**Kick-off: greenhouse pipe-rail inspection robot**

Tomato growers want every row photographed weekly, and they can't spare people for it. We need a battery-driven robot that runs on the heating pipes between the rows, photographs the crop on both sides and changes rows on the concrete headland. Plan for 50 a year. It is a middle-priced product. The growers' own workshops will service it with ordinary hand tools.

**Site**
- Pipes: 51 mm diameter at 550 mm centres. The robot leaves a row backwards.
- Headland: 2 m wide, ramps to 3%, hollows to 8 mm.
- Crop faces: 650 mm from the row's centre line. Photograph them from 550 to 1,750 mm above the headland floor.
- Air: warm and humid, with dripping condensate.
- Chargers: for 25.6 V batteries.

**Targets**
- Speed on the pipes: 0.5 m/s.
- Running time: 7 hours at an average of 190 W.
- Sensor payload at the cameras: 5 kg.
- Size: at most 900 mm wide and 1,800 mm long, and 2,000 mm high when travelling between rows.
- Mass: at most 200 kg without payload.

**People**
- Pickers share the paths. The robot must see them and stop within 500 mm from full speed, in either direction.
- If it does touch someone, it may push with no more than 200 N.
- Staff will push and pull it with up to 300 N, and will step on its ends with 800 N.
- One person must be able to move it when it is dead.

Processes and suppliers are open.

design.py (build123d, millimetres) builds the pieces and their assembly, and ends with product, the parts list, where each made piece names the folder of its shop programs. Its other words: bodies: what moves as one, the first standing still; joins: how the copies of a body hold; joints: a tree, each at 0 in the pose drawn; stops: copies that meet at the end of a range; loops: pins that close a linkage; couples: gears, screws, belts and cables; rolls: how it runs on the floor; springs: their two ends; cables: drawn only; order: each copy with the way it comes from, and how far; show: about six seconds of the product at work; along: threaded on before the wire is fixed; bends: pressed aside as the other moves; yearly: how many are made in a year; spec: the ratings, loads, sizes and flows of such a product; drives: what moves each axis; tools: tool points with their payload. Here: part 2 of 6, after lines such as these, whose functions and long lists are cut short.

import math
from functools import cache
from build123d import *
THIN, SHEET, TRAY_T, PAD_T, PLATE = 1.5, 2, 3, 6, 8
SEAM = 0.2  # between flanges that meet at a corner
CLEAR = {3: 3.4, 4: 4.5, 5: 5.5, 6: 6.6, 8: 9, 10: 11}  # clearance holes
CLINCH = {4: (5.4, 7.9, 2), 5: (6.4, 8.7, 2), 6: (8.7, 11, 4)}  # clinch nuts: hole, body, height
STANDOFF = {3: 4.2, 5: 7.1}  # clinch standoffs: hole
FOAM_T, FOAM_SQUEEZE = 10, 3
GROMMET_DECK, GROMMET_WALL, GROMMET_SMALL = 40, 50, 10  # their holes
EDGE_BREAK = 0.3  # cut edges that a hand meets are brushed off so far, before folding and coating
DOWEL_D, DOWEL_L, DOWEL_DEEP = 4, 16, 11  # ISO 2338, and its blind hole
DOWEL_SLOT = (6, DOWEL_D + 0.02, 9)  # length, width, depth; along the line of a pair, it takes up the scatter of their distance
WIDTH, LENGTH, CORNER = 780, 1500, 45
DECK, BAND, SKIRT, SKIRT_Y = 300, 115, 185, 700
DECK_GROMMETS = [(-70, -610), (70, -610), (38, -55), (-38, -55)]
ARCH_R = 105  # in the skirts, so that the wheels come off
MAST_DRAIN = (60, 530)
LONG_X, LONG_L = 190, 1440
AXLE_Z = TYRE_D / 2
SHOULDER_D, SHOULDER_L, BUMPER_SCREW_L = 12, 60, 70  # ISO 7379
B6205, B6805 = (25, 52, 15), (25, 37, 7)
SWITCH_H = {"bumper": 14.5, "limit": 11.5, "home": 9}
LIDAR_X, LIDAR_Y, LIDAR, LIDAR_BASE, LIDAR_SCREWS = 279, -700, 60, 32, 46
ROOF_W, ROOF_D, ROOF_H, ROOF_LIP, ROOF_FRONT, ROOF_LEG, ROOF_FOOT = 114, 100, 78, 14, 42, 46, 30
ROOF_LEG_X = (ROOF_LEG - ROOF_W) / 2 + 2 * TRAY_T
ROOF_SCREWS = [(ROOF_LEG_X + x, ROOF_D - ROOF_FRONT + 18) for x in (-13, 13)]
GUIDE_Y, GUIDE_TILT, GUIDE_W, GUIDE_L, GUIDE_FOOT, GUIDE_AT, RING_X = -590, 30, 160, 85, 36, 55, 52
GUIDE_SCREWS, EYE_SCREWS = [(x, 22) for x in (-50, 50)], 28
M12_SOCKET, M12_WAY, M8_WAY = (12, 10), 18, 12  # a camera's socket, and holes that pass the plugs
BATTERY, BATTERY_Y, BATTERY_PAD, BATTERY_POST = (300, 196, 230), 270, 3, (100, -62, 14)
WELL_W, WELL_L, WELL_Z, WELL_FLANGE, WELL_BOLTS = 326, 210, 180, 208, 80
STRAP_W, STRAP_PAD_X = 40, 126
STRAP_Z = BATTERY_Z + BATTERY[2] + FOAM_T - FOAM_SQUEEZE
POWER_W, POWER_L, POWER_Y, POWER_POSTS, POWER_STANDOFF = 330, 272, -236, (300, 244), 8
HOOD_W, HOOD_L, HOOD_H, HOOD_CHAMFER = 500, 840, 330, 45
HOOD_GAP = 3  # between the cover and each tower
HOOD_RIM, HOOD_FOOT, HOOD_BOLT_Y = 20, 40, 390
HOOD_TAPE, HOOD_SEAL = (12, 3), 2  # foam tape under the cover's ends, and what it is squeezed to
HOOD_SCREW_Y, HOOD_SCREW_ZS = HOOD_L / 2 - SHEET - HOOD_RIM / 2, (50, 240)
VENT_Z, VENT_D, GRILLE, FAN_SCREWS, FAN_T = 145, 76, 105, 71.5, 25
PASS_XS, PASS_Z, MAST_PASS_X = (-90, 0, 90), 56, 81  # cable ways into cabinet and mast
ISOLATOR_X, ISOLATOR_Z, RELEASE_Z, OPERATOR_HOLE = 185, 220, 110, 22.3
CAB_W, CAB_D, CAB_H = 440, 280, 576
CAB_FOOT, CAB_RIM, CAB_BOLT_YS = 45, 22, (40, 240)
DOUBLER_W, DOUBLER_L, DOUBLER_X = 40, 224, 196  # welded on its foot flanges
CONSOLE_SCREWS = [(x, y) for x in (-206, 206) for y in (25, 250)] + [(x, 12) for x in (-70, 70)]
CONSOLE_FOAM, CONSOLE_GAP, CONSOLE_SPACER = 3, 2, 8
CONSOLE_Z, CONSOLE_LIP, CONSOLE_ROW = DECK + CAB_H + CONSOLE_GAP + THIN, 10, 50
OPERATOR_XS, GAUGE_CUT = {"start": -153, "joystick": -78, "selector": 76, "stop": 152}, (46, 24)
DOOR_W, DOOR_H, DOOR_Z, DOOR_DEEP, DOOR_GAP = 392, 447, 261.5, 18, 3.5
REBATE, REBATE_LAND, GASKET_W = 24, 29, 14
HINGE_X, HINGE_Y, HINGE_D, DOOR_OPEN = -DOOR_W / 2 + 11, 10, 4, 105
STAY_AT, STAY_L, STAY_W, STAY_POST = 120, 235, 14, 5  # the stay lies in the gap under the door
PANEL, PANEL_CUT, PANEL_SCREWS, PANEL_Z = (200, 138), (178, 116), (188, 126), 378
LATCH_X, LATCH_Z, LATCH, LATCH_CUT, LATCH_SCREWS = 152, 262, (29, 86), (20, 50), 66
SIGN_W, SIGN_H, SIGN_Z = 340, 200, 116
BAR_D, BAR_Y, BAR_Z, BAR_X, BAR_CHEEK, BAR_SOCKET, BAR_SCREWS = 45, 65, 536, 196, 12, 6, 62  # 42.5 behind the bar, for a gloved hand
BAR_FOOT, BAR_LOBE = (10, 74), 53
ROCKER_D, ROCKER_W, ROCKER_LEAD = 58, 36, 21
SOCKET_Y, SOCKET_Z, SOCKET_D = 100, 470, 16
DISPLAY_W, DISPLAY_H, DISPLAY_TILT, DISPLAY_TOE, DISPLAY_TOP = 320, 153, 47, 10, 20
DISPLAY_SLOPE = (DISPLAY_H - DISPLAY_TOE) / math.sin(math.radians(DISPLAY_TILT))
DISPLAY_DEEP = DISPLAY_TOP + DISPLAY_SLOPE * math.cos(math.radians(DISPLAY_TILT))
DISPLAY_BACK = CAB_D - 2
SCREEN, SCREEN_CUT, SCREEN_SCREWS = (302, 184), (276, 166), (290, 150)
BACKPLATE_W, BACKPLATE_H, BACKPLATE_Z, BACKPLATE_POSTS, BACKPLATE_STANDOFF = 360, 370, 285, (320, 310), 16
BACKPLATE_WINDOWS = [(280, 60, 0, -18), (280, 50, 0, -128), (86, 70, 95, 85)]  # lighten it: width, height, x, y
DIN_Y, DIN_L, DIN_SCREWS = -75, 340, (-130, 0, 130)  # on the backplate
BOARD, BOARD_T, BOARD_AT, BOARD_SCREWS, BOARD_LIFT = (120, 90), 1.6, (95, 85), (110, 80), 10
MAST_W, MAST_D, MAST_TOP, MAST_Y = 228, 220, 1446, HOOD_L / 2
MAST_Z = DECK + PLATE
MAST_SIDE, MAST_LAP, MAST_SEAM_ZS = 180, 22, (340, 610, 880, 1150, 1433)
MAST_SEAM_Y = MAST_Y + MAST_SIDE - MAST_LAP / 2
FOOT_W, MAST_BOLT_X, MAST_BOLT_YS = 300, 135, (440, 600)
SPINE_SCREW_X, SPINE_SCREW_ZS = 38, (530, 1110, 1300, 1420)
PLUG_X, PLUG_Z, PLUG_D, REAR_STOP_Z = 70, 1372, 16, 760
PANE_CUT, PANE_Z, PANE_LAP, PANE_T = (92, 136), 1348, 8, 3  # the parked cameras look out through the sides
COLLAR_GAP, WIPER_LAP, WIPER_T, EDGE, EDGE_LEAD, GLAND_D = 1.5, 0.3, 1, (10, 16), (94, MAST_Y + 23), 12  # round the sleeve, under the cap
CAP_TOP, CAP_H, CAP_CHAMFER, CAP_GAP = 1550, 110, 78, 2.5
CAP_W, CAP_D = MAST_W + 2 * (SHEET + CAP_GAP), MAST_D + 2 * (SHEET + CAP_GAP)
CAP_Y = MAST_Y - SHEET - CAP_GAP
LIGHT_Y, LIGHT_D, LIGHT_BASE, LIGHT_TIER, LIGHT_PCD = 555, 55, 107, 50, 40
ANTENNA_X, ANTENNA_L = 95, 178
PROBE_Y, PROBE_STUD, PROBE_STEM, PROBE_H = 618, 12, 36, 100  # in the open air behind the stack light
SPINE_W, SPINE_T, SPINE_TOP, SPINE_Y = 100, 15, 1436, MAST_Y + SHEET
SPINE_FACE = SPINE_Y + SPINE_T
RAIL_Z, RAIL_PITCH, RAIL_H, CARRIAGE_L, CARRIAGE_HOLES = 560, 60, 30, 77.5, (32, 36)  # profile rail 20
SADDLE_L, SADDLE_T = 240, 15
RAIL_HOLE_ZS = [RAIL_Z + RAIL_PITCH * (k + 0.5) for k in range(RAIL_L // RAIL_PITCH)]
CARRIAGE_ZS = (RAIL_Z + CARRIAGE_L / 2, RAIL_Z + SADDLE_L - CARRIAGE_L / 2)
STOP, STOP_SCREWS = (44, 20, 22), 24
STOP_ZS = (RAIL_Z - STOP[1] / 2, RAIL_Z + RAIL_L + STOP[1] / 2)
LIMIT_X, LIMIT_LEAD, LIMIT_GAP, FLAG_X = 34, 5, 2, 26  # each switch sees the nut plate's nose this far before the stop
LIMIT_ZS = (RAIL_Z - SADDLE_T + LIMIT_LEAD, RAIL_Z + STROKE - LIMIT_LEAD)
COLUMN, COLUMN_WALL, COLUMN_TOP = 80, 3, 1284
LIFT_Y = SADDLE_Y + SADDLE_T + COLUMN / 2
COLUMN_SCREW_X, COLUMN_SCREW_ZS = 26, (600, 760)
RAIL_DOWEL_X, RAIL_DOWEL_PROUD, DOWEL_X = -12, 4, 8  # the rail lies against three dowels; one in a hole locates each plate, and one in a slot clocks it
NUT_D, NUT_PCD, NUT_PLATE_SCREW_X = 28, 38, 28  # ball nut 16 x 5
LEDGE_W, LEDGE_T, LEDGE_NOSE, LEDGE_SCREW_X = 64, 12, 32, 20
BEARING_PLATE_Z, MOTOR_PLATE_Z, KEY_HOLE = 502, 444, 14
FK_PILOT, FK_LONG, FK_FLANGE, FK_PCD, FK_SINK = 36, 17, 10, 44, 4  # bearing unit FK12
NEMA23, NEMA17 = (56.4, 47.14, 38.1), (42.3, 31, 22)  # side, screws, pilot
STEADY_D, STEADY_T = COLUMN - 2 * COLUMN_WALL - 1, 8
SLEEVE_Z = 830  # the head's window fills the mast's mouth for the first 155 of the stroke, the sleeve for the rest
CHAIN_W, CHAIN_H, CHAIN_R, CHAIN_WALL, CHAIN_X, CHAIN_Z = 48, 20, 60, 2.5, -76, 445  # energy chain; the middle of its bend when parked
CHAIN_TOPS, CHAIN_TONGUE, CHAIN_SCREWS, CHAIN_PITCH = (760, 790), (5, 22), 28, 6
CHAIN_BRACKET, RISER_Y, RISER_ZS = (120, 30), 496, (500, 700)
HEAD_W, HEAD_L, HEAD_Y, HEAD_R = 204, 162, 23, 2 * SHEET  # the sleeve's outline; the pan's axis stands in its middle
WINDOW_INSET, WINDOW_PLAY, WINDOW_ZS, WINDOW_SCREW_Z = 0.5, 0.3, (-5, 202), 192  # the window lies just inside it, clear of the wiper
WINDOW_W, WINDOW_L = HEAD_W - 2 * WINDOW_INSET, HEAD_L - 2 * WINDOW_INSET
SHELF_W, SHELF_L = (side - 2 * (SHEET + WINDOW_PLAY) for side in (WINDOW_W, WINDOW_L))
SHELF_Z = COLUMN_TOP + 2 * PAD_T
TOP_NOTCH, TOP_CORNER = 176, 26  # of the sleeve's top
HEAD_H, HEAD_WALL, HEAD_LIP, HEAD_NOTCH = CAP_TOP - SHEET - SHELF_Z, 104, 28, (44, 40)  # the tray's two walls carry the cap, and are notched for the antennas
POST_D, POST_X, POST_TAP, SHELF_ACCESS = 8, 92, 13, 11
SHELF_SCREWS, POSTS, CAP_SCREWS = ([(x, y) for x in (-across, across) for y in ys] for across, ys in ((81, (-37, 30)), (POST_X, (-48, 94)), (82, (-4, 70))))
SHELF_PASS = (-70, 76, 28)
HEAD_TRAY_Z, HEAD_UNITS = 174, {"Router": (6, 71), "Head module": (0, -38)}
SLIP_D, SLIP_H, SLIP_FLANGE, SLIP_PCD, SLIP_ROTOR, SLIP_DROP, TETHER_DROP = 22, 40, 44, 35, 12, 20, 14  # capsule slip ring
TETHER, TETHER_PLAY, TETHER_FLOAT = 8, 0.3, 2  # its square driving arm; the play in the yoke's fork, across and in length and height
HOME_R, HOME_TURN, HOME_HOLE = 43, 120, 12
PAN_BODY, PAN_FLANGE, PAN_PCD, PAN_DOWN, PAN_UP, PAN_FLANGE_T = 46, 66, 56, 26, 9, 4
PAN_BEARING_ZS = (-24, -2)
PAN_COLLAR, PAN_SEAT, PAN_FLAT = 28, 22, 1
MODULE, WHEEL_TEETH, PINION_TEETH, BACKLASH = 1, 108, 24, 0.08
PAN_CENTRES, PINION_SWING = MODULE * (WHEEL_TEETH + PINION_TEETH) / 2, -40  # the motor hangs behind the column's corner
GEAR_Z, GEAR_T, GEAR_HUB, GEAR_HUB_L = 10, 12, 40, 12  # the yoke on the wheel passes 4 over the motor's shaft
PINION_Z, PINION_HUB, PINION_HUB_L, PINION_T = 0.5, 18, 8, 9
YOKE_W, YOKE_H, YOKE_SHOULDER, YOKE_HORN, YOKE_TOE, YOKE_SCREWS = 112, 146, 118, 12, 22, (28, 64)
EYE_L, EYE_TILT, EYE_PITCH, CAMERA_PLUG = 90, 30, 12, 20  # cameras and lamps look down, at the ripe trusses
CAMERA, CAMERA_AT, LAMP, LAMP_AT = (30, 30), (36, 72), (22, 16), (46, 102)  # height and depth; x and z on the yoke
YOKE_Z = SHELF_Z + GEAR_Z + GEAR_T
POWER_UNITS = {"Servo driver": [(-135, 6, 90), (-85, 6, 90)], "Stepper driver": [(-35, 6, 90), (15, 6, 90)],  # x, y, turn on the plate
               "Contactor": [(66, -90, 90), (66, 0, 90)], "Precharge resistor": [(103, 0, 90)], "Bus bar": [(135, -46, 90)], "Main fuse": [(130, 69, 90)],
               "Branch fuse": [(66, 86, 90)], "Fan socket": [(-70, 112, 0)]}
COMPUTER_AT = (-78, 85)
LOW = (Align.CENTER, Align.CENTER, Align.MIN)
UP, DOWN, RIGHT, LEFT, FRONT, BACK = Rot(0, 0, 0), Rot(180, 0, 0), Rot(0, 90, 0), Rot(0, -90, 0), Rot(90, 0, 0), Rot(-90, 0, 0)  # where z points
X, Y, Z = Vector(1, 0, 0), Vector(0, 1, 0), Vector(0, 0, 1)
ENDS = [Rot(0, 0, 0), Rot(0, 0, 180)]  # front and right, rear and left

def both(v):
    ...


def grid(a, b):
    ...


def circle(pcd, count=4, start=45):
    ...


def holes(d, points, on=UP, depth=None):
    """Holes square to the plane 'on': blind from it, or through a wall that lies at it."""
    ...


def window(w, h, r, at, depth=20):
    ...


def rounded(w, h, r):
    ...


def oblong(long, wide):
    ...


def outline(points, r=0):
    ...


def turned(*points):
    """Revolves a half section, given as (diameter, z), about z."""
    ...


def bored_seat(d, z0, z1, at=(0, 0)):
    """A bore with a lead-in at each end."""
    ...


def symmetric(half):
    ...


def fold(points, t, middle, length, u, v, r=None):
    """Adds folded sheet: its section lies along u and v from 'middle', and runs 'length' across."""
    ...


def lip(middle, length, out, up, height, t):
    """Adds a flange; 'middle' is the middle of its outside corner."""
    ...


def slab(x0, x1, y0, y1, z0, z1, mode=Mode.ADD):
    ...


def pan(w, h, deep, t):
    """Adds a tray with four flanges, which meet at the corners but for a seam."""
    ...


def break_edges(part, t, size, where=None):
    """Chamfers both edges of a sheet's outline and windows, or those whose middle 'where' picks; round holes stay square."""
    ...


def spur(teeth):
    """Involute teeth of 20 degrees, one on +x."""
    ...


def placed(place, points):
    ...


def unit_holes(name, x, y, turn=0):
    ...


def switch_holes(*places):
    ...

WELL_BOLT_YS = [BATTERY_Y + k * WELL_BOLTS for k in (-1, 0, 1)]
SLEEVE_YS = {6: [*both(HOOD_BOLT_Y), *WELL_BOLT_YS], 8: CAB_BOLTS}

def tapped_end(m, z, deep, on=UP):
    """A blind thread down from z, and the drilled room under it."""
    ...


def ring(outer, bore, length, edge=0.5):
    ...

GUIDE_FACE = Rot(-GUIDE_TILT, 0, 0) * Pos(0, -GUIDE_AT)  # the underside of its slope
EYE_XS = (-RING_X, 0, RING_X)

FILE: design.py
@cache
def make_guide_bracket():
    tilt = math.radians(GUIDE_TILT)
    with BuildPart() as bracket:
        fold([(-GUIDE_L * math.cos(tilt), GUIDE_L * math.sin(tilt)), (0, 0), (GUIDE_FOOT, 0)], SHEET, (0, 0, 0), GUIDE_W, Y, Z)
        holes(CLEAR[5], GUIDE_SCREWS)
        holes(M12_WAY, [(0, 0)], GUIDE_FACE)
        holes(M8_WAY, [(x, 0) for x in both(RING_X)], GUIDE_FACE)
        holes(CLEAR[3], [(x + u, 0) for x in EYE_XS for u in both(EYE_SCREWS / 2)], GUIDE_FACE)
    return bracket.part


def twice(points):
    return [(s * x, s * y) for s in (1, -1) for x, y in points]


LIDAR_HOLES = twice([(LIDAR_X + u, LIDAR_Y + u) for u in both(LIDAR_SCREWS / 2)])
ROOF_HOLES = twice([(LIDAR_X + x, LIDAR_Y + y) for x, y in ROOF_SCREWS])
POWER_HOLES = [(x, POWER_Y + y) for x, y in grid(*POWER_POSTS)]
MAST_BOLTS = [(x, y) for x in both(MAST_BOLT_X) for y in MAST_BOLT_YS]


@cache
def make_deck(edge=EDGE_BREAK):
    x = WIDTH / 2
    with BuildPart() as deck:
        fold([(x, -SKIRT), (x, 0), (-x, 0), (-x, -SKIRT)], SHEET, (0, 0, 0), 2 * SKIRT_Y, X, Z)
        with BuildSketch():  # the two ends, inside the bands
            RectangleRounded(WIDTH - 2 * SHEET, LENGTH - 2 * SHEET, CORNER - SHEET)
            Rectangle(WIDTH, 2 * SKIRT_Y + 2 * SHEET, mode=Mode.SUBTRACT)
            Rectangle(WIDTH - 6 * SHEET, 2 * SKIRT_Y + 4 * SHEET)
        extrude(amount=-SHEET)
        window(WELL_W + 5, WELL_L + 2, 1, Pos(0, BATTERY_Y))
        rod(2 * ARCH_R, -WIDTH, WIDTH, Pos(0, 0, AXLE_Z - DECK) * RIGHT, Mode.SUBTRACT)
        for m, ys in SLEEVE_YS.items():
            holes(CLEAR[m], [(u, y) for y in ys for u in both(LONG_X)])
        holes(CLEAR[8], MAST_BOLTS)
        holes(GROMMET_DECK, DECK_GROMMETS)
        holes(M12_WAY + 6, twice([(LIDAR_X, LIDAR_Y)]))
        holes(CLEAR[3], LIDAR_HOLES)
        holes(CLINCH[5][0], ROOF_HOLES)
        holes(STANDOFF[5], POWER_HOLES)
        holes(10, [MAST_DRAIN])
        break_edges(deck, SHEET, edge)
    return deck.part


@cache
def make_end_band(edge=EDGE_BREAK):
    x, leg = WIDTH / 2, LENGTH / 2 - SKIRT_Y
    with BuildPart() as band:
        fold([(-x, leg), (-x, 0), (x, 0), (x, leg)], SHEET, (0, 0, -BAND / 2), BAND, X, Y, CORNER - SHEET)
        break_edges(band, SHEET, edge)
    return band.part


@cache
def make_lidar_hood():
    """About the lidar's axis: a roof with three lips. Its leg stands inboard, in the quarter that the lidar doesn't scan."""
    front, back, t = -ROOF_FRONT, ROOF_D - ROOF_FRONT, TRAY_T
    with BuildPart() as hood:
        slab(*both(ROOF_W / 2 - 2 * t), front + 2 * t, back - 2 * t, ROOF_H - t, ROOF_H)
        lip((0, front, ROOF_H), ROOF_W - 4 * t, -Y, -Z, ROOF_LIP, t)
        for s in (-1, 1):
            lip((s * ROOF_W / 2, (front + back) / 2, ROOF_H), ROOF_D - 4 * t, X * s, -Z, ROOF_LIP, t)
        fold([(back + ROOF_FOOT, t), (back, t), (back, ROOF_H), (back - 3 * t, ROOF_H)], t, (ROOF_LEG_X, 0, 0), ROOF_LEG, Y, Z)
        holes(CLEAR[5], ROOF_SCREWS)
    return hood.part


# ---------------------------------------------------------------- battery well, power plate and hood


@cache
def make_battery_tray():
    x, top = WELL_W / 2, DECK + SHEET - WELL_Z
    with BuildPart() as tray:
        fold([(-WELL_FLANGE, top - SHEET), (-x, top - SHEET), (-x, 0), (x, 0), (x, top - SHEET), (WELL_FLANGE, top - SHEET)], SHEET, (0, 0, 0), WELL_L - 4 * SHEET, X, Z)
        for s in (-1, 1):
            lip((0, s * WELL_L / 2, 0), WELL_W - 4 * SHEET, Y * s, Z, top, SHEET)
            slab(*both(x - SHEET - SEAM), s * WELL_L / 2, s * (WELL_L / 2 - SHEET), 2 * SHEET + 1, top)  # the walls meet at the corners
            slab(s * x, s * (x - SHEET), *both(WELL_L / 2 - SHEET - SEAM), 2 * SHEET + 1, top - 2 * SHEET - 1)
        holes(CLEAR[6], [(u, y - BATTERY_Y, top) for u in both(LONG_X) for y in WELL_BOLT_YS])
        holes(4, [(0, 0)])  # drain
    return tray.part


@cache
def make_battery_pad():
    with BuildPart() as pad:
        with BuildSketch():
            RectangleRounded(*BATTERY[:2], 5)
            RectangleRounded(220, 120, 20, mode=Mode.SUBTRACT)
        extrude(amount=BATTERY_PAD)
    return pad.part


@cache
def make_battery_strap():
    x, top = BATTERY[0] / 2 + 3, STRAP_Z - DECK - SHEET
    with BuildPart() as strap:
        fold([(-WELL_FLANGE, 0), (-x, 0), (-x, top), (x, top), (x, 0), (WELL_FLANGE, 0)], SHEET, (0, 0, 0), STRAP_W, X, Z)
        holes(CLEAR[6], [(u, 0) for u in both(LONG_X)])
    return strap.part


@cache
def make_strap_pad():
    with BuildPart() as pad:
        extrude(rounded(STRAP_W, STRAP_W, 4), amount=FOAM_T)
    return pad.part


POWER_SCREWS = [p for name, places in POWER_UNITS.items() for at in places for p in unit_holes(name, *at)]


@cache
def make_power_plate():
    with BuildPart() as plate:
        extrude(rounded(POWER_W, POWER_L, 6), amount=-PAD_T)
        holes(CLEAR[5], grid(*POWER_POSTS))
        holes(4, POWER_SCREWS)
    return plate.part


MOTOR_PLATE_SCREWS = [(x, MOTOR_PLATE_Z + LEDGE_T / 2) for x in both(LEDGE_SCREW_X)]  # a key reaches them from the hood
HOOD_SCREWS = [(y, z) for y in both(HOOD_SCREW_Y) for z in HOOD_SCREW_ZS]


@cache
def make_hood_cover(edge=EDGE_BREAK):
    x, c = HOOD_W / 2, HOOD_CHAMFER
    with BuildPart() as cover:
        fold([(x, 1), (x, HOOD_H - c), (x - c, HOOD_H), (c - x, HOOD_H), (-x, HOOD_H - c), (-x, 1)], SHEET, (0, 0, 0), HOOD_L - 2 * HOOD_GAP, X, Z)
        for s in (-1, 1):
            side = Pos(s * x) * Plane.YZ.location
            holes(CLEAR[5], HOOD_SCREWS, side)
            holes(VENT_D, [(0, VENT_Z)], side)
            holes(CLEAR[4], [(y, VENT_Z + z) for y, z in grid(FAN_SCREWS, FAN_SCREWS)], side)
        break_edges(cover, SHEET, edge)
    return cover.part


RIM_SIDE, RIM_TOP = HOOD_W / 2 - SHEET, HOOD_H - SHEET - HOOD_SEAL
RIM_CHAMFER = HOOD_CHAMFER + (SHEET + HOOD_SEAL) * (math.sqrt(2) - 1) - SHEET
RIM_PROFILE = symmetric([(RIM_SIDE, 2 * SHEET), (RIM_SIDE, RIM_TOP - RIM_CHAMFER), (RIM_SIDE - RIM_CHAMFER, RIM_TOP)])


@cache
def make_hood_rim():
    """One strip, seam-welded round an end wall. The cover laps it all round, and what drips past the cover's end runs off it outside."""
    with BuildPart() as rim:
        fold(RIM_PROFILE, SHEET, (0, SHEET + HOOD_RIM / 2, 0), HOOD_RIM, X, Z)
        for x in both(RIM_SIDE):
            holes(CLINCH[5][0], [(HOOD_L / 2 - HOOD_SCREW_Y, z) for z in HOOD_SCREW_ZS], Pos(x) * Plane.YZ.location)
    return rim.part


@cache
def hood_gasket():
    """Over the rim's top and both shoulders."""
    wide, thick = HOOD_TAPE
    with BuildPart() as tape:
        fold(symmetric([(thick - RIM_SIDE, RIM_TOP - RIM_CHAMFER + thick), (RIM_CHAMFER - RIM_SIDE, RIM_TOP)]), thick, (0, 2 * SHEET + wide / 2, 0), wide, X, Z, 2 * SHEET)
    return tape.part


def hood_wall(edge, openings):
    """Its outer face lies on y = 0, its foot points to +y."""
    t = SHEET
    with BuildPart() as wall:
        with BuildSketch(Plane.XZ) as shape:
            Polygon(*RIM_PROFILE, align=None)
            fillet([v for v in shape.vertices() if v.Y > 3 * t], 2 * t)
        extrude(amount=t, dir=Y)
        lip((0, 0, 0), 2 * (RIM_SIDE - 2 * t), -Z, Y, HOOD_FOOT, t)
        holes(CLEAR[6], [(u, HOOD_L / 2 - HOOD_BOLT_Y) for u in both(LONG_X)], Pos(0, 0, t), t)
        for d, points in openings:
            holes(d, points, FRONT)
        break_edges(wall, t, edge, lambda p: abs(p.Z - 2 * t) > edge)  # all but the shoulders beside the foot
    return wall.part


@cache
def make_hood_front(edge=EDGE_BREAK):
    return hood_wall(edge, [(GROMMET_WALL, [(x, PASS_Z) for x in PASS_XS])])


@cache
def make_hood_rear(edge=EDGE_BREAK):
    return hood_wall(edge, [(GROMMET_WALL, [(x, PASS_Z) for x in both(MAST_PASS_X)]), (OPERATOR_HOLE, [(x, ISOLATOR_Z) for x in both(ISOLATOR_X)] + [(-ISOLATOR_X, RELEASE_Z)]),
                            (KEY_HOLE, [(x, SPINE_SCREW_ZS[0] - DECK) for x in both(SPINE_SCREW_X)] + [(x, z - DECK) for x, z in MOTOR_PLATE_SCREWS])])


# ---------------------------------------------------------------- cabinet, about the foot of its front

OPENING = (DOOR_W + 2 * DOOR_GAP, DOOR_H + 2 * DOOR_GAP)
BAR_HOLES = [(x, BAR_Z + z) for x in both(BAR_X + BAR_CHEEK / 2) for z in both(BAR_SCREWS / 2)]


@cache
def make_cabinet_shell(edge=EDGE_BREAK):
    x, t = CAB_W / 2, THIN
    with BuildPart() as shell:
        fold([(-x, CAB_D), (-x, 0), (x, 0), (x, CAB_D)], t, (0, 0, CAB_H / 2), CAB_H - 4 * t, X, Y)
        for s in (-1, 1):
            lip((s * x, CAB_D / 2 + t, 0), CAB_D - 2 * t, -Z, X * -s, CAB_FOOT, t)
            lip((s * x, CAB_D / 2 + t, CAB_H), CAB_D - 2 * t, Z, X * -s, CAB_RIM, t)
        lip((0, 0, 0), CAB_W - 2 * CAB_FOOT - 2, -Z, Y, CAB_RIM, t)
        lip((0, 0, CAB_H), CAB_W - 2 * CAB_RIM - 2, Z, Y, CAB_RIM, t)
        window(*OPENING, 2, Pos(0, 0, DOOR_Z) * FRONT, 4 * t)
        holes(CLINCH[4][0], BAR_HOLES, Pos(0, -1) * FRONT, 2 * t)
        holes(GROMMET_SMALL, [(ROCKER_LEAD, BAR_Z)], FRONT)
        holes(SOCKET_D + 0.2, [(SOCKET_Y, SOCKET_Z)], Pos(x) * Plane.YZ.location)
        holes(CLEAR[8], [(u, y) for u in both(LONG_X) for y in CAB_BOLT_YS])
        holes(CLINCH[4][0], CONSOLE_SCREWS, Pos(0, 0, CAB_H), t)
        holes(CLEAR[6], [(HINGE_X, HINGE_Y, t), (HINGE_X + STAY_AT, HINGE_Y, t), (HINGE_X, HINGE_Y, CAB_H)], depth=t)  # a driver reaches pivots and stay
        break_edges(shell, t, edge, lambda p: p.Y > 2 * t + edge or 2 * t + edge < p.Z < CAB_H - 2 * t - edge)  # all but the mitred front corners
    return shell.part


BACKPLATE_HOLES = [(x, BACKPLATE_Z + z) for x, z in grid(*BACKPLATE_POSTS)]


@cache
def make_cabinet_back():
    """Its outer face lies on y = 0; its side flanges are welded inside the shell."""
    x, t = CAB_W / 2 - THIN, THIN
    with BuildPart() as back:
        fold([(x, -CAB_RIM), (x, 0), (-x, 0), (-x, -CAB_RIM)], t, (0, 0, CAB_H / 2), CAB_H - 4 * t, X, Y)
        lip((0, 0, 0), CAB_W - 2 * CAB_FOOT - 2, -Z, -Y, CAB_RIM, t)
        lip((0, 0, CAB_H), CAB_W - 2 * CAB_RIM - 2, Z, -Y, CAB_RIM, t)
        holes(GROMMET_WALL, [(u, PASS_Z) for u in PASS_XS], FRONT)
        holes(STANDOFF[5], BACKPLATE_HOLES, FRONT)
    return back.part


@cache
def make_foot_doubler():
    with BuildPart() as doubler:
        extrude(rounded(DOUBLER_W, DOUBLER_L, 4), amount=PLATE)
        holes(CLEAR[8], [(LONG_X - DOUBLER_X, y - CAB_D / 2) for y in CAB_BOLT_YS])
    return doubler.part


FRAME_W, FRAME_H = (side + 2 * THIN for side in OPENING)
FRAME_WINDOW = [side - 2 * REBATE_LAND for side in OPENING]
STAY_HOLE = STANDOFF[3] + 0.2
STAY_SHUT = STAY_AT + STAY_L  # from the hinge to the stay's pin in the door
STAY_OPEN = STAY_AT * math.cos(math.radians(DOOR_OPEN)) + math.sqrt(STAY_L**2 - (STAY_AT * math.sin(math.radians(DOOR_OPEN))) ** 2)


@cache
def make_door_frame():
    """The rebate behind the door; z points to the front."""
    with BuildPart() as frame:
        pan(FRAME_W, FRAME_H, REBATE, THIN)
        window(*FRAME_WINDOW, THIN, UP)
        for s in (-1, 1):
            holes(CLINCH[6][0], [(HINGE_X, REBATE + THIN - HINGE_Y)], Pos(0, s * FRAME_H / 2) * FRONT)
        holes(STAY_HOLE, [(HINGE_X + STAY_AT, REBATE + THIN - HINGE_Y)], Pos(0, -FRAME_H / 2) * FRONT)
    return frame.part


@cache
def make_seal_lip():
    """Half the collar round the frame's window; its edge presses into the door's gasket."""
    (x, y), high = (side / 2 + THIN for side in FRAME_WINDOW), REBATE - THIN - FOAM_T + FOAM_SQUEEZE
    with BuildPart() as collar:
        fold([(0, y), (-x, y), (-x, -y), (0, -y)], THIN, (0, 0, high / 2), high, X, Y)
    return collar.part


@cache
def make_door_gasket():
    with BuildPart() as gasket:
        with BuildSketch():
            RectangleRounded(*[side + THIN + GASKET_W for side in FRAME_WINDOW], 8)
            RectangleRounded(*[side + THIN - GASKET_W for side in FRAME_WINDOW], 2, mode=Mode.SUBTRACT)
        extrude(amount=FOAM_T)
    return gasket.part


@cache
def make_door_stay():
    with BuildPart() as stay:
        extrude(Pos(STAY_L / 2) * oblong(STAY_L + STAY_W, STAY_W), amount=SHEET)
        holes(STANDOFF[3], [(0, 0), (STAY_L, 0)])
    return stay.part


PANEL_HOLES = [(x, PANEL_Z - DOOR_Z + z) for x, z in grid(*PANEL_SCREWS)]
LATCH_HOLES = [(LATCH_X, LATCH_Z - DOOR_Z + z) for z in both(LATCH_SCREWS / 2)]


@cache
def make_door():
    """Its face lies on z = 0 and its returns point to +z; y points down."""
    with BuildPart() as door:
        pan(DOOR_W, DOOR_H, DOOR_DEEP, THIN)
        window(*PANEL_CUT, 2, Pos(0, DOOR_Z - PANEL_Z))
        window(*LATCH_CUT, 4, Pos(LATCH_X, DOOR_Z - LATCH_Z))
        holes(CLEAR[3], [(x, -z) for x, z in PANEL_HOLES], Pos(0, 0, THIN), THIN)
        holes(CLEAR[4], [(x, -z) for x, z in LATCH_HOLES])
        for s in (-1, 1):
            holes(HINGE_D + 0.2, [(HINGE_X, HINGE_Y)], Pos(0, s * DOOR_H / 2) * FRONT)
        near, far = HINGE_X + STAY_OPEN - STANDOFF[3] / 2, HINGE_X + STAY_SHUT + STANDOFF[3]
        extrude(Pos((near + far) / 2, DOOR_H / 2, HINGE_Y) * FRONT * oblong(far - near, STAY_HOLE), amount=THIN, mode=Mode.SUBTRACT)  # for the stay
    return door.part


@cache
def make_sign_plate(edge=EDGE_BREAK):
    with BuildPart() as plate:
        extrude(rounded(SIGN_W, SIGN_H, 2), amount=SHEET)
        break_edges(plate, SHEET, edge)
    return plate.part


BOARD_HOLES = [(BOARD_AT[0] + x, BOARD_AT[1] + y) for x, y in grid(*BOARD_SCREWS)]


@cache
def make_backplate():
    with BuildPart() as plate:
        extrude(rounded(BACKPLATE_W, BACKPLATE_H, 6), amount=-PAD_T)
        for w, h, x, y in BACKPLATE_WINDOWS:
            window(w, h, 10, Pos(x, y))
        holes(CLEAR[5], grid(*BACKPLATE_POSTS))
        holes(4, unit_holes("Computer", *COMPUTER_AT) + [(x, DIN_Y) for x in DIN_SCREWS])
        holes(3, BOARD_HOLES)
    return plate.part


@cache
def make_controller_board():
    with BuildPart() as board:
        extrude(rounded(*BOARD, 3), amount=BOARD_T)
        holes(3.2, grid(*BOARD_SCREWS))
    return board.part


@cache
def make_console(edge=EDGE_BREAK):
    x = CAB_W / 2
    with BuildPart() as console:
        fold([(-x, CONSOLE_LIP), (-x, 0), (x, 0), (x, CONSOLE_LIP)], THIN, (0, CAB_D / 2, 0), CAB_D, X, Z)
        holes(OPERATOR_HOLE, [(u, CONSOLE_ROW) for u in OPERATOR_XS.values()])
        window(*GAUGE_CUT, 1, Pos(0, CONSOLE_ROW))
        window(240, 90, 10, Pos(0, DISPLAY_BACK - 70))  # under the display
        holes(CLEAR[4], CONSOLE_SCREWS)
        break_edges(console, THIN, edge)
    return console.part


@cache
def make_console_gasket():
    with BuildPart() as gasket:
        with BuildSketch(Pos(0, CAB_D / 2)):
            RectangleRounded(CAB_W - 4 * THIN, CAB_D - 4 * THIN, 3)
            RectangleRounded(CAB_W - 2 * CAB_RIM, CAB_D - 2 * CAB_RIM, 3, mode=Mode.SUBTRACT)
        extrude(amount=CONSOLE_FOAM)
        holes(CONSOLE_SPACER + 0.5, CONSOLE_SCREWS)
    return gasket.part


DISPLAY_PROFILE = [(0, 0), (0, DISPLAY_H), (-DISPLAY_TOP, DISPLAY_H), (-DISPLAY_DEEP, DISPLAY_TOE), (-DISPLAY_DEEP, 0)]
DISPLAY_FACE = Pos(0, -DISPLAY_DEEP, DISPLAY_TOE) * Rot(DISPLAY_TILT, 0, 0) * Pos(0, DISPLAY_SLOPE / 2)


@cache
def make_display_hood():
    with BuildPart() as hood:
        fold(DISPLAY_PROFILE, THIN, (0, 0, 0), DISPLAY_W - 2 * THIN, Y, Z)
        window(*SCREEN_CUT, 2, DISPLAY_FACE, 4 * THIN)
        holes(CLINCH[4][0], grid(*SCREEN_SCREWS), DISPLAY_FACE, THIN)
    return hood.part


@cache
def make_display_cheek():
    with BuildPart() as cheek:
        with BuildSketch() as shape:
            Polygon(*DISPLAY_PROFILE, align=None)
            fillet([v for v in shape.vertices() if v.Y > 0], 2 * THIN)
        extrude(amount=THIN)
    return cheek.part


BAR_L, BAR_WALL = 2 * (BAR_X + BAR_SOCKET), 2


@cache
def make_push_bar():
    return ring(BAR_D, BAR_D - 2 * BAR_WALL, BAR_L, 0)


@cache
def make_bar_cheek():
    """About the bar's axis; its foot lies toward +x."""
    deep, high = BAR_FOOT
    with BuildPart() as cheek:
        with BuildSketch() as shape:
            Circle(BAR_LOBE / 2)
            Rectangle(BAR_Y, BAR_LOBE, align=(Align.MIN, Align.CENTER))
            with Locations((BAR_Y - deep / 2, 0)):
                Rectangle(deep, high)
            fillet([v for v in shape.vertices() if abs(v.X - BAR_Y + deep) < 0.1 and abs(v.Y) < high / 2 - 1], 0.8)
        extrude(amount=BAR_CHEEK)
        holes(BAR_D + 0.1, [(0, 0, BAR_CHEEK)], depth=BAR_SOCKET)
        holes(CLEAR[4], [(y, BAR_CHEEK / 2) for y in both(BAR_SCREWS / 2)], Pos(BAR_Y) * Plane.YZ.location, deep)
    return cheek.part


# ---------------------------------------------------------------- mast; y and z are the robot's

SPINE_SCREWS = [(x, z) for z in SPINE_SCREW_ZS for x in both(SPINE_SCREW_X)]
MAST_FRONT, MAST_BACK = Pos(0, MAST_Y) * FRONT, MAST_Y + MAST_D
CHAIN_HOLES = [[(CHAIN_X + x, top + CHAIN_TONGUE[1] / 2) for x in both(CHAIN_SCREWS / 2)] for top in CHAIN_TOPS]
MAST_MIDDLE, MOUTH = Pos(0, MAST_Y + MAST_D / 2), Pos(0, LIFT_Y + HEAD_Y)


def pane_cuts():
    window(*PANE_CUT, 10, MOUTH * Pos(0, 0, PANE_Z) * Plane.YZ.location, MAST_W + 4 * SHEET)


@cache
def make_mast_shell(edge=EDGE_BREAK):
    x, rear = MAST_W / 2, MAST_Y + MAST_SIDE
    with BuildPart() as shell:
        fold([(-x, rear), (-x, MAST_Y), (x, MAST_Y), (x, rear)], SHEET, (0, 0, (MAST_Z + MAST_TOP) / 2), MAST_TOP - MAST_Z, X, Y)
        holes(CLEAR[6], SPINE_SCREWS, MAST_FRONT)
        holes(PLUG_D, [(PLUG_X, PLUG_Z)], MAST_FRONT)
        holes(GROMMET_WALL, [(u, DECK + PASS_Z) for u in both(MAST_PASS_X)], MAST_FRONT)
        holes(KEY_HOLE, MOTOR_PLATE_SCREWS, MAST_FRONT)
        holes(CLEAR[4], CHAIN_HOLES[0], MAST_FRONT)
        pane_cuts()
        for s in (-1, 1):
            holes(CLINCH[4][0], [(MAST_SEAM_Y, z) for z in MAST_SEAM_ZS], Pos(s * x) * Plane.YZ.location)
        break_edges(shell, SHEET, edge)
    return shell.part


@cache
def make_mast_cover(edge=EDGE_BREAK):
    x, front, low = MAST_W / 2 + SHEET, MAST_Y + MAST_SIDE - MAST_LAP, MAST_Z + 4
    with BuildPart() as cover:
        fold([(x, front), (x, MAST_BACK), (-x, MAST_BACK), (-x, front)], SHEET, (0, 0, (low + MAST_TOP) / 2), MAST_TOP - low, X, Y)
        holes(OPERATOR_HOLE, [(0, REAR_STOP_Z)], Pos(0, MAST_BACK) * FRONT)
        pane_cuts()
        for s in (-1, 1):
            holes(CLEAR[4], [(MAST_SEAM_Y, z) for z in MAST_SEAM_ZS], Pos(s * x) * Plane.YZ.location)
        break_edges(cover, SHEET, edge)
    return cover.part


@cache
def make_mast_foot():
    with BuildPart() as foot:
        extrude(Pos(0, MAST_Y + MAST_D / 2) * rounded(FOOT_W, MAST_D, 8), amount=PLATE)
        holes(CLEAR[8], MAST_BOLTS)
        window(150, 110, 20, Pos(0, MAST_Y + MAST_D / 2 + 10))
    return foot.part


@cache
def make_mast_pane():
    with BuildPart() as pane:
        extrude(rounded(*[side + 2 * PANE_LAP for side in PANE_CUT], 10), amount=PANE_T)
    return pane.part


def mouth(gap):
    window(HEAD_W + 2 * gap, HEAD_L + 2 * gap, HEAD_R + gap, MOUTH)


@cache
def make_mast_collar():
    """Roofs the mast round the sleeve."""
    with BuildPart() as collar:
        extrude(MAST_MIDDLE * rounded(MAST_W, MAST_D, 2 * SHEET), amount=TRAY_T)
        mouth(COLLAR_GAP)
        holes(GLAND_D + 0.2, [EDGE_LEAD])
    return collar.part


@cache
def make_mast_wiper():
    """Glued under the collar; the rising sleeve bends its lip aside."""
    with BuildPart() as wiper:
        extrude(MOUTH * rounded(HEAD_W + 18, HEAD_L + 18, 6), amount=-WIPER_T)
        mouth(-WIPER_LAP)
    return wiper.part

CAP_PROFILE = [(CAP_D, -CAP_H), (CAP_D, 0), (CAP_CHAMFER, 0), (0, -CAP_CHAMFER), (0, -CAP_H)]


@cache
def make_cap():
    y = LIGHT_Y - CAP_Y
    with BuildPart() as cap:
        fold(CAP_PROFILE, SHEET, (0, 0, 0), CAP_W, Y, Z)
        holes(14, [(0, y)])
        holes(CLEAR[4], [(u, y + v) for u, v in circle(LIGHT_PCD)])
        holes(10.2, [(x, y) for x in both(ANTENNA_X)])
        holes(PROBE_STUD + 0.2, [(0, PROBE_Y - CAP_Y)])
        holes(CLEAR[6], [(x, LIFT_Y - CAP_Y + v) for x, v in CAP_SCREWS])  # wide for M5: the cap is centred on the mast
    return cap.part


@cache
def make_cap_side():
    with BuildPart() as side:
        with BuildSketch() as shape:
            Polygon(*CAP_PROFILE, align=None)
            fillet([v for v in shape.vertices() if v.Y > -CAP_H], 2 * SHEET)
        extrude(amount=SHEET)
    return side.part


# ---------------------------------------------------------------- lift

LEDGE_SCREWS = [(x, BEARING_PLATE_Z + LEDGE_T / 2) for x in both(LEDGE_SCREW_X)] + MOTOR_PLATE_SCREWS
STOP_HOLES = [(x, z) for z in STOP_ZS for x in both(STOP_SCREWS / 2)]
LIMIT_HOLES = switch_holes(*[Pos(LIMIT_X, z) * end for z, end in zip(LIMIT_ZS, ENDS)])
SPINE_TAPS = {6: SPINE_SCREWS, 5: [(0, z) for z in RAIL_HOLE_ZS] + STOP_HOLES, 3: LIMIT_HOLES}
COUNTERBORE = {5: (10, 6), 6: (11, 6.5)}
RAIL_DOWELS = [(RAIL_DOWEL_X, RAIL_HOLE_ZS[k]) for k in (0, len(RAIL_HOLE_ZS) // 2, -1)]
LEDGE_DOWELS = [(x, z + LEDGE_T / 2) for z in (BEARING_PLATE_Z, MOTOR_PLATE_Z) for x in both(DOWEL_X)]


def counterbored(m, points, top):
    holes(CLEAR[m], points)
    holes(COUNTERBORE[m][0], points, Pos(0, 0, top), COUNTERBORE[m][1])


def dowel_slot(at):
    long, wide, deep = DOWEL_SLOT
    extrude(at * oblong(long, wide), amount=-deep, mode=Mode.SUBTRACT)


@cache
def make_spine():
    """y is the height above the floor; the face on z = 0 lies against the mast's front."""
    with BuildPart() as spine:
        slab(*both(SPINE_W / 2), MAST_Z, SPINE_TOP, -SPINE_T, 0)
        for m, points in SPINE_TAPS.items():
            holes(m, points)
        counterbored(6, LEDGE_SCREWS, 0)
        holes(DOWEL_D, RAIL_DOWELS + LEDGE_DOWELS)
    return spine.part


@cache
def make_lift_stop():
    with BuildPart() as stop:
        Box(*STOP, align=LOW)
        holes(CLEAR[5], [(x, 0, STOP[2]) for x in both(STOP_SCREWS / 2)], depth=STOP[2])
        holes(COUNTERBORE[5][0], [(x, 0, STOP[2]) for x in both(STOP_SCREWS / 2)], depth=COUNTERBORE[5][1])
    return stop.part


CARRIAGE_POINTS = [(x, z - RAIL_Z + v) for z in CARRIAGE_ZS for x, v in grid(*CARRIAGE_HOLES)]
COLUMN_POINTS = [(x, z - RAIL_Z) for z in COLUMN_SCREW_ZS for x in both(COLUMN_SCREW_X)]
M6_DEEP = 14


@cache
def make_saddle():
    """Joins the two carriages to the column, which lies on its top face."""
    with BuildPart() as saddle:
        slab(*both(COLUMN / 2), 0, SADDLE_L, 0, SADDLE_T)
        counterbored(5, CARRIAGE_POINTS, SADDLE_T)
        holes(6, COLUMN_POINTS)
        for x in both(NUT_PLATE_SCREW_X):
            tapped_end(6, 0, M6_DEEP, Pos(x, 0, SADDLE_T / 2) * FRONT)
        holes(DOWEL_D, [(x, 0) for x in both(DOWEL_X)], Pos(0, 0, SADDLE_T / 2) * FRONT, DOWEL_DEEP)
    return saddle.part


NUT_PLATE_HOLES, NUT_PLATE_DOWELS = ([(x, -(COLUMN + SADDLE_T) / 2) for x in both(across)] for across in (NUT_PLATE_SCREW_X, DOWEL_X))


@cache
def make_nut_plate():
    """Its nose passes over the limit switches."""
    x, front, nose = COLUMN / 2, -COLUMN / 2 - SADDLE_T, SPINE_FACE + SWITCH_H["limit"] + LIMIT_GAP - LIFT_Y
    with BuildPart() as plate:
        with BuildSketch() as shape:
            Polygon((-x, front), (FLAG_X, front), (FLAG_X, nose), (x, nose), (x, x), (-x, x), align=None)
            fillet(shape.vertices().sort_by_distance((FLAG_X, front))[0], 7)
        extrude(amount=SADDLE_T)
        bored_seat(NUT_D, 0, SADDLE_T)
        holes(5, circle(NUT_PCD))
        holes(CLEAR[6], NUT_PLATE_HOLES)
        holes(DOWEL_D, NUT_PLATE_DOWELS[:1])
        dowel_slot(Pos(*NUT_PLATE_DOWELS[1], SADDLE_T))
    return plate.part


LEDGE_REACH = LIFT_Y - SPINE_FACE


def ledge(bore, screw, points):
    """Stands out from the spine, about the screw's axis."""
    with BuildPart() as plate:
        slab(*both(LEDGE_W / 2), -LEDGE_REACH, LEDGE_NOSE, 0, LEDGE_T)
        bored_seat(bore, 0, LEDGE_T)
        holes(screw, points)
        for x in both(LEDGE_SCREW_X):
            tapped_end(6, 0, M6_DEEP, Pos(x, -LEDGE_REACH, LEDGE_T / 2) * FRONT)
        end = Pos(0, -LEDGE_REACH, LEDGE_T / 2) * FRONT
        holes(DOWEL_D, [(-DOWEL_X, 0)], end, DOWEL_DEEP)
        dowel_slot(end * Pos(DOWEL_X, 0))
    return plate.part


@cache
def make_bearing_plate():
    return ledge(FK_PILOT, 4, circle(FK_PCD))


@cache
def make_motor_plate():
    return ledge(NEMA23[2], 5, grid(NEMA23[1], NEMA23[1]))


@cache
def make_screw_steady():
    return ring(STEADY_D, 10.1, STEADY_T - 0.1, 1)


COLUMN_L, COLUMN_ACCESS, COLUMN_NOTCH = COLUMN_TOP - RAIL_Z, 12, 52


@cache
def make_column():
    with BuildPart() as column:
        with BuildSketch():
            Rectangle(COLUMN, COLUMN)
            Rectangle(COLUMN - 2 * COLUMN_WALL, COLUMN - 2 * COLUMN_WALL, mode=Mode.SUBTRACT)
        extrude(amount=COLUMN_L)
        holes(CLEAR[6], COLUMN_POINTS, Pos(0, -COLUMN / 2) * FRONT)
        holes(COLUMN_ACCESS, COLUMN_POINTS, Pos(0, COLUMN / 2) * FRONT)
        holes(COLUMN_NOTCH, [(0, COLUMN_L)], Pos(0, COLUMN / 2) * FRONT)  # room for the pan housing
    return column.part


@cache
def make_sleeve_top():
    """Welded on the column; the head is screwed to it, and its motor and cables hang through the notch."""
    with BuildPart() as top:
        with BuildSketch(Pos(0, HEAD_Y)) as shape:
            Rectangle(HEAD_W - 2 * SHEET, HEAD_L - 2 * SHEET)
            chamfer(shape.vertices(), TOP_CORNER)  # room for the posts' screws
        extrude(amount=PAD_T)
        window(TOP_NOTCH, HEAD_L, 4, Pos(0, (COLUMN + HEAD_L) / 2 + 3))
        holes(PAN_PCD + 8, [(0, HEAD_Y)])
        holes(5, SHELF_SCREWS)
    return top.part


@cache
def make_sleeve_half():
    x, y, high = HEAD_W / 2, HEAD_L / 2, COLUMN_TOP + PAD_T - SLEEVE_Z
    with BuildPart() as sleeve:
        fold([(0, -y), (x, -y), (x, y), (0, y)], SHEET, (0, 0, high / 2), high, X, Y)
    return sleeve.part


@cache
def make_chain_bracket():
    """x and y are the robot's x and z."""
    (long, high), left = CHAIN_BRACKET, CHAIN_X - CHAIN_W / 2
    with BuildPart() as bracket:
        extrude(Pos(left + long / 2, CHAIN_TOPS[1] + high / 2) * rounded(long, high, 3), amount=-TRAY_T)
        holes(CLEAR[4], CHAIN_HOLES[1])
    return bracket.part


# ---------------------------------------------------------------- head

PAN_AXIS, HOME = Pos(0, HEAD_Y), Rot(0, 0, HOME_TURN) * Pos(0, HOME_R)
PINION_AT = placed(PAN_AXIS * Rot(0, 0, PINION_SWING), [(0, PAN_CENTRES)])[0]
PAN_MOTOR_HOLES = placed(Pos(*PINION_AT), grid(NEMA17[1], NEMA17[1]))
HOME_AT, HOME_HOLES = placed(HOME, [(0, 0)]), switch_holes(PAN_AXIS * HOME)
HEAD_UNIT_HOLES, SLIP_EARS = [p for name, at in HEAD_UNITS.items() for p in unit_holes(name, *at)], circle(SLIP_PCD, 3, 0)
SLIP_HOLES = placed(PAN_AXIS, SLIP_EARS)


@cache
def make_head_shelf():
    with BuildPart() as shelf:
        extrude(Pos(0, HEAD_Y) * rounded(SHELF_W, SHELF_L, SHEET), amount=-PAD_T)
        bored_seat(PAN_BODY, -PAD_T, 0, (0, HEAD_Y))
        bored_seat(NEMA17[2], -PAD_T, 0, PINION_AT)
        holes(SHELF_PASS[2], [SHELF_PASS[:2]])
        holes(CLEAR[5], POSTS + SHELF_SCREWS)
        holes(CLEAR[3], PAN_MOTOR_HOLES)
        holes(4, circle(PAN_PCD), PAN_AXIS)
        holes(3, HOME_HOLES)
    return shelf.part


PAN_THROAT, PAN_GROOVE = 33, (39, 1.6)  # groove for DIN 472
PAN_CLIP_Z = PAN_BEARING_ZS[1] + B6805[2]


@cache
def make_pan_housing():
    """The outer rings slide in (H7), between lip and circlip."""
    seat, body, (groove, wide) = B6805[1] + 0.01, PAN_BODY - 0.05, PAN_GROOVE
    with BuildPart() as housing:
        turned((PAN_THROAT, -PAN_DOWN), (body - 1, -PAN_DOWN), (body, 0.5 - PAN_DOWN), (body, 0), (PAN_FLANGE, 0), (PAN_FLANGE, PAN_FLANGE_T), (PAN_BODY, PAN_FLANGE_T), (PAN_BODY, PAN_UP),
               (seat + 1, PAN_UP), (seat, PAN_UP - 0.5), (seat, PAN_CLIP_Z + wide), (groove, PAN_CLIP_Z + wide), (groove, PAN_CLIP_Z), (seat, PAN_CLIP_Z), (seat, PAN_BEARING_ZS[0]), (PAN_THROAT, PAN_BEARING_ZS[0]))
        holes(CLEAR[4], circle(PAN_PCD))
    return housing.part


PAN_SPACER_BORE = 34


@cache
def make_pan_spacer():
    """Between the outer rings: the push on the upper one reaches the lower, past the balls."""
    low, high = PAN_BEARING_ZS
    return ring(B6805[1] - 0.1, PAN_SPACER_BORE, high - low - B6805[2] - 0.05, 0.3)


PAN_TOP, PAN_JOURNAL, PAN_FIT = GEAR_Z + GEAR_T + GEAR_HUB_L, B6805[0] + 0.01, PAN_SEAT - 0.03


@cache
def make_pan_shaft():
    low, high = PAN_BEARING_ZS
    with BuildPart() as shaft:
        turned((0, low - 1), (PAN_JOURNAL - 1, low - 1), (PAN_JOURNAL, low - 0.5), (PAN_JOURNAL, low + B6805[2]), (PAN_COLLAR, low + B6805[2]), (PAN_COLLAR, high), (PAN_JOURNAL, high),
               (PAN_JOURNAL, GEAR_Z - 0.5), (PAN_JOURNAL - 1, GEAR_Z), (PAN_FIT, GEAR_Z), (PAN_FIT, PAN_TOP - 0.5), (PAN_FIT - 1, PAN_TOP), (0, PAN_TOP))
        slab(PAN_SEAT / 2 - PAN_FLAT, PAN_SEAT, *both(PAN_SEAT), GEAR_Z + GEAR_T, PAN_TOP, Mode.SUBTRACT)  # for the set screw
    return shaft.part


GEAR_SET_Z = GEAR_T + GEAR_HUB_L / 2 + 1


@cache
def make_pan_wheel():
    with BuildPart() as wheel:
        extrude(spur(WHEEL_TEETH), amount=GEAR_T)
        Cylinder(GEAR_HUB / 2, GEAR_T + GEAR_HUB_L, align=LOW)
        Hole(PAN_SEAT / 2)
        holes(5, [(0, 0, GEAR_HUB / 2)], Pos(0, 0, GEAR_SET_Z) * RIGHT, GEAR_HUB / 2)
        holes(4, grid(*YOKE_SCREWS))
        holes(HOME_HOLE, HOME_AT)
    return wheel.part


@cache
def make_pan_pinion():
    with BuildPart() as pinion:
        Cylinder(PINION_HUB / 2, PINION_HUB_L, align=LOW)
        extrude(Pos(0, 0, PINION_HUB_L) * spur(PINION_TEETH), amount=PINION_T)
        Hole(5 / 2)
        holes(3, [(0, 0, PINION_HUB / 2)], Pos(0, 0, PINION_HUB_L / 2) * RIGHT, PINION_HUB / 2)
    return pinion.part


EYE_WAY = Vector(math.cos(math.radians(EYE_TILT)), 0, -math.sin(math.radians(EYE_TILT)))
CAMERAS, LAMPS = ([end * Plane((x, 0, z), Y, EYE_WAY).location for end in ENDS] for x, z in (CAMERA_AT, LAMP_AT))  # z is the line of sight
EYE_ENDS, EYE_END_TAPS = [Pos(EYE_L / 2) * RIGHT, Pos(-EYE_L / 2) * LEFT], [(0, v) for v in both(EYE_PITCH / 2)]
YOKE_HOLES = [(p.X, p.Z) for at in CAMERAS + LAMPS for tap in EYE_END_TAPS for p in [(at * Pos(*tap)).position]]
SPARE_HOLES = [(x, 32 + z) for x, z in grid(40, 16)]  # for added sensors, under the cameras
TETHER_Z = SHELF_Z + HEAD_TRAY_Z - TETHER_DROP - YOKE_Z


@cache
def make_camera_yoke():
    """One of two cheeks; cameras and lamps lie between them, and the fork in the horn turns the slip ring, whose rotor floats."""
    y, x, fork = EYE_L / 2 + SHEET, YOKE_W / 2, YOKE_H - TETHER_Z + TETHER / 2 + TETHER_FLOAT
    with BuildPart() as yoke:
        fold([(YOKE_TOE, 0), (y, 0), (y, YOKE_H)], SHEET, (0, 0, 0), YOKE_W, Y, Z)
        extrude(Plane.XZ * outline(symmetric([(x, 0), (x, YOKE_SHOULDER), (YOKE_HORN, YOKE_H)])), amount=y, both=True, mode=Mode.INTERSECT)
        holes(CLEAR[4], [p for p in grid(*YOKE_SCREWS) if p[1] > 0], Pos(0, 0, SHEET), SHEET)
        holes(CLEAR[4], YOKE_HOLES + SPARE_HOLES, Pos(0, EYE_L / 2) * FRONT, SHEET)
        window(TETHER + TETHER_PLAY, 2 * fork, 1, Pos(0, y, YOKE_H) * FRONT)
    return yoke.part


@cache
def make_head_post():
    """Four carry tray and cap. They stand in the window's corners, so the cameras see all round."""
    with BuildPart() as post:
        Cylinder(POST_D / 2, HEAD_TRAY_Z)
        for end in (UP, DOWN):
            tapped_end(5, HEAD_TRAY_Z / 2, POST_TAP, end)
    return post.part


WINDOW_SCREWS = [Pos(math.copysign(WINDOW_W / 2, x), y, WINDOW_SCREW_Z) * (RIGHT if x > 0 else LEFT) for x, y in CAP_SCREWS]


@cache
def make_head_window():
    """Hard-coated polycarbonate all round the cameras, from the sleeve's rim up into the cap: no edge or opening passes the collar, and the gap there is 2 at most."""
    x, y, (low, high) = WINDOW_W / 2, WINDOW_L / 2, WINDOW_ZS
    with BuildPart() as guard:
        fold([(-POST_X - SEAM, y), (-x, y), (-x, -y), (x, -y), (x, y), (-POST_X, y)], SHEET, (0, HEAD_Y, (low + high) / 2), high - low, X, Y)  # its seam lies behind a post
        for at in WINDOW_SCREWS:
            holes(CLEAR[5], [(0, 0)], at)  # wide for M4: it grows with the heat
    return guard.part


@cache
def make_head_tray():
    """On the posts, over the cameras; the cables rise through a grommet in its corner."""
    t, x, y, high = TRAY_T, WINDOW_W / 2 - SHEET, LIGHT_Y - LIFT_Y, HEAD_H - HEAD_TRAY_Z
    with BuildPart() as tray:
        extrude(Pos(0, HEAD_Y) * rounded(SHELF_W, SHELF_L, SHEET), amount=t)
        for s in (-1, 1):
            slab(s * (x - 2 * t - 1), s * x, y - HEAD_WALL / 2 - t, y + HEAD_WALL / 2 + t, 0, t, Mode.SUBTRACT)  # reliefs beside the fold
            fold([(-2 * t - 1, 0), (0, 0), (0, high), (-HEAD_LIP, high)], t, (s * x, y, 0), HEAD_WALL, X * s, Z)
        window(HEAD_NOTCH[0], 2 * HEAD_NOTCH[1], 6, Pos(0, y, high) * Plane.YZ.location, HEAD_W)
        holes(SHELF_PASS[2], [SHELF_PASS[:2]])
        holes(SLIP_D + 0.3, [(0, HEAD_Y)])
        holes(SHELF_ACCESS, SHELF_SCREWS)  # a driver reaches the shelf's screws
        holes(CLEAR[5], POSTS)
        holes(CLINCH[4][0], HEAD_UNIT_HOLES + SLIP_HOLES)
        holes(CLINCH[5][0], CAP_SCREWS, Pos(0, 0, high))
        for at in WINDOW_SCREWS:
            holes(CLINCH[4][0], [(0, 0)], Pos(0, 0, -HEAD_TRAY_Z) * at)
    return tray.part


# ---------------------------------------------------------------- standard parts

CAP_HEAD = {3: (5.5, 2.5), 4: (7, 3), 5: (8.5, 4), 6: (10, 5), 8: (13, 6), 10: (16, 8)}  # ISO 4762: head, key
BUTTON_HEAD = {4: (7.6, 2.2, 2.5), 5: (9.5, 2.75, 3), 6: (10.5, 3.3, 4)}  # ISO 7380: head, height, key
WELD_NUT = (10, 17, 8)  # DIN 929: thread, flats, height


def hexagon(flats, z0, z1, mode=Mode.ADD):
    with BuildSketch() as shape:
        RegularPolygon(flats / 2, 6, major_radius=False)
    extrude(Pos(0, 0, z0) * shape.sketch, amount=z1 - z0, mode=mode)


def rod(d, z0, z1, on=UP, mode=Mode.ADD):
    with Locations(on * Pos(0, 0, (z0 + z1) / 2)):
        Cylinder(d / 2, abs(z1 - z0), mode=mode)


@cache
def cap_screw(m, length):
    head, key = CAP_HEAD[m]
    with BuildPart() as screw:
        rod(head, 0, m)
        rod(m, -length, 0)
        hexagon(key, 0.45 * m, m, Mode.SUBTRACT)
    return screw.part


@cache
def button_screw(m, length):
    head, high, key = BUTTON_HEAD[m]
    with BuildPart() as screw:
        turned((0, -length), (m, -length), (m, 0), (head, 0), (head, 0.15 * high), (0.8 * head, 0.65 * high), (0.45 * head, high), (0, high))
        hexagon(key, 0.35 * high, high, Mode.SUBTRACT)
    return screw.part


@cache
def hex_bolt(m, length, flats, high):
    with BuildPart() as bolt:
        hexagon(flats, 0, high)
        rod(m, -length, 0)
    return bolt.part


@cache
def set_screw(m, length):
    with BuildPart() as screw:
        rod(m, -length, 0)
        hexagon(m / 2, -0.6 * m, 0, Mode.SUBTRACT)
    return screw.part


@cache
def shoulder_screw(length):
    with BuildPart() as screw:
        turned((0, -16), (10, -16), (10, -3), (7.9, -3), (7.9, 0), (SHOULDER_D, 0), (SHOULDER_D, length), (18, length), (18, length + 8), (0, length + 8))
        hexagon(6, length + 3, length + 8, Mode.SUBTRACT)
    return screw.part


@cache
def dowel():
    with BuildPart() as pin:
        rod(DOWEL_D, 0, DOWEL_L)
        chamfer(pin.edges().filter_by(GeomType.CIRCLE), 0.4)
    return pin.part


@cache
def nut(m, flats, high, flange=0):
    with BuildPart() as part:
        hexagon(flats, 0, high)
        if flange:
            rod(flange, 0, 1.2)
        Hole(m / 2)
    return part.part


@cache
def disc(d, thick):
    with BuildPart() as part:
        rod(d, 0, thick)
    return part.part


@cache
def washer(bore, outer, thick):
    return ring(outer, bore, thick, 0)


@cache
def clinch_nut(m):
    shank, body, high = CLINCH[m]
    with BuildPart() as part:
        turned((m, -0.9), (shank, -0.9), (shank, 0), (body, 0), (body, high), (m, high))
    return part.part
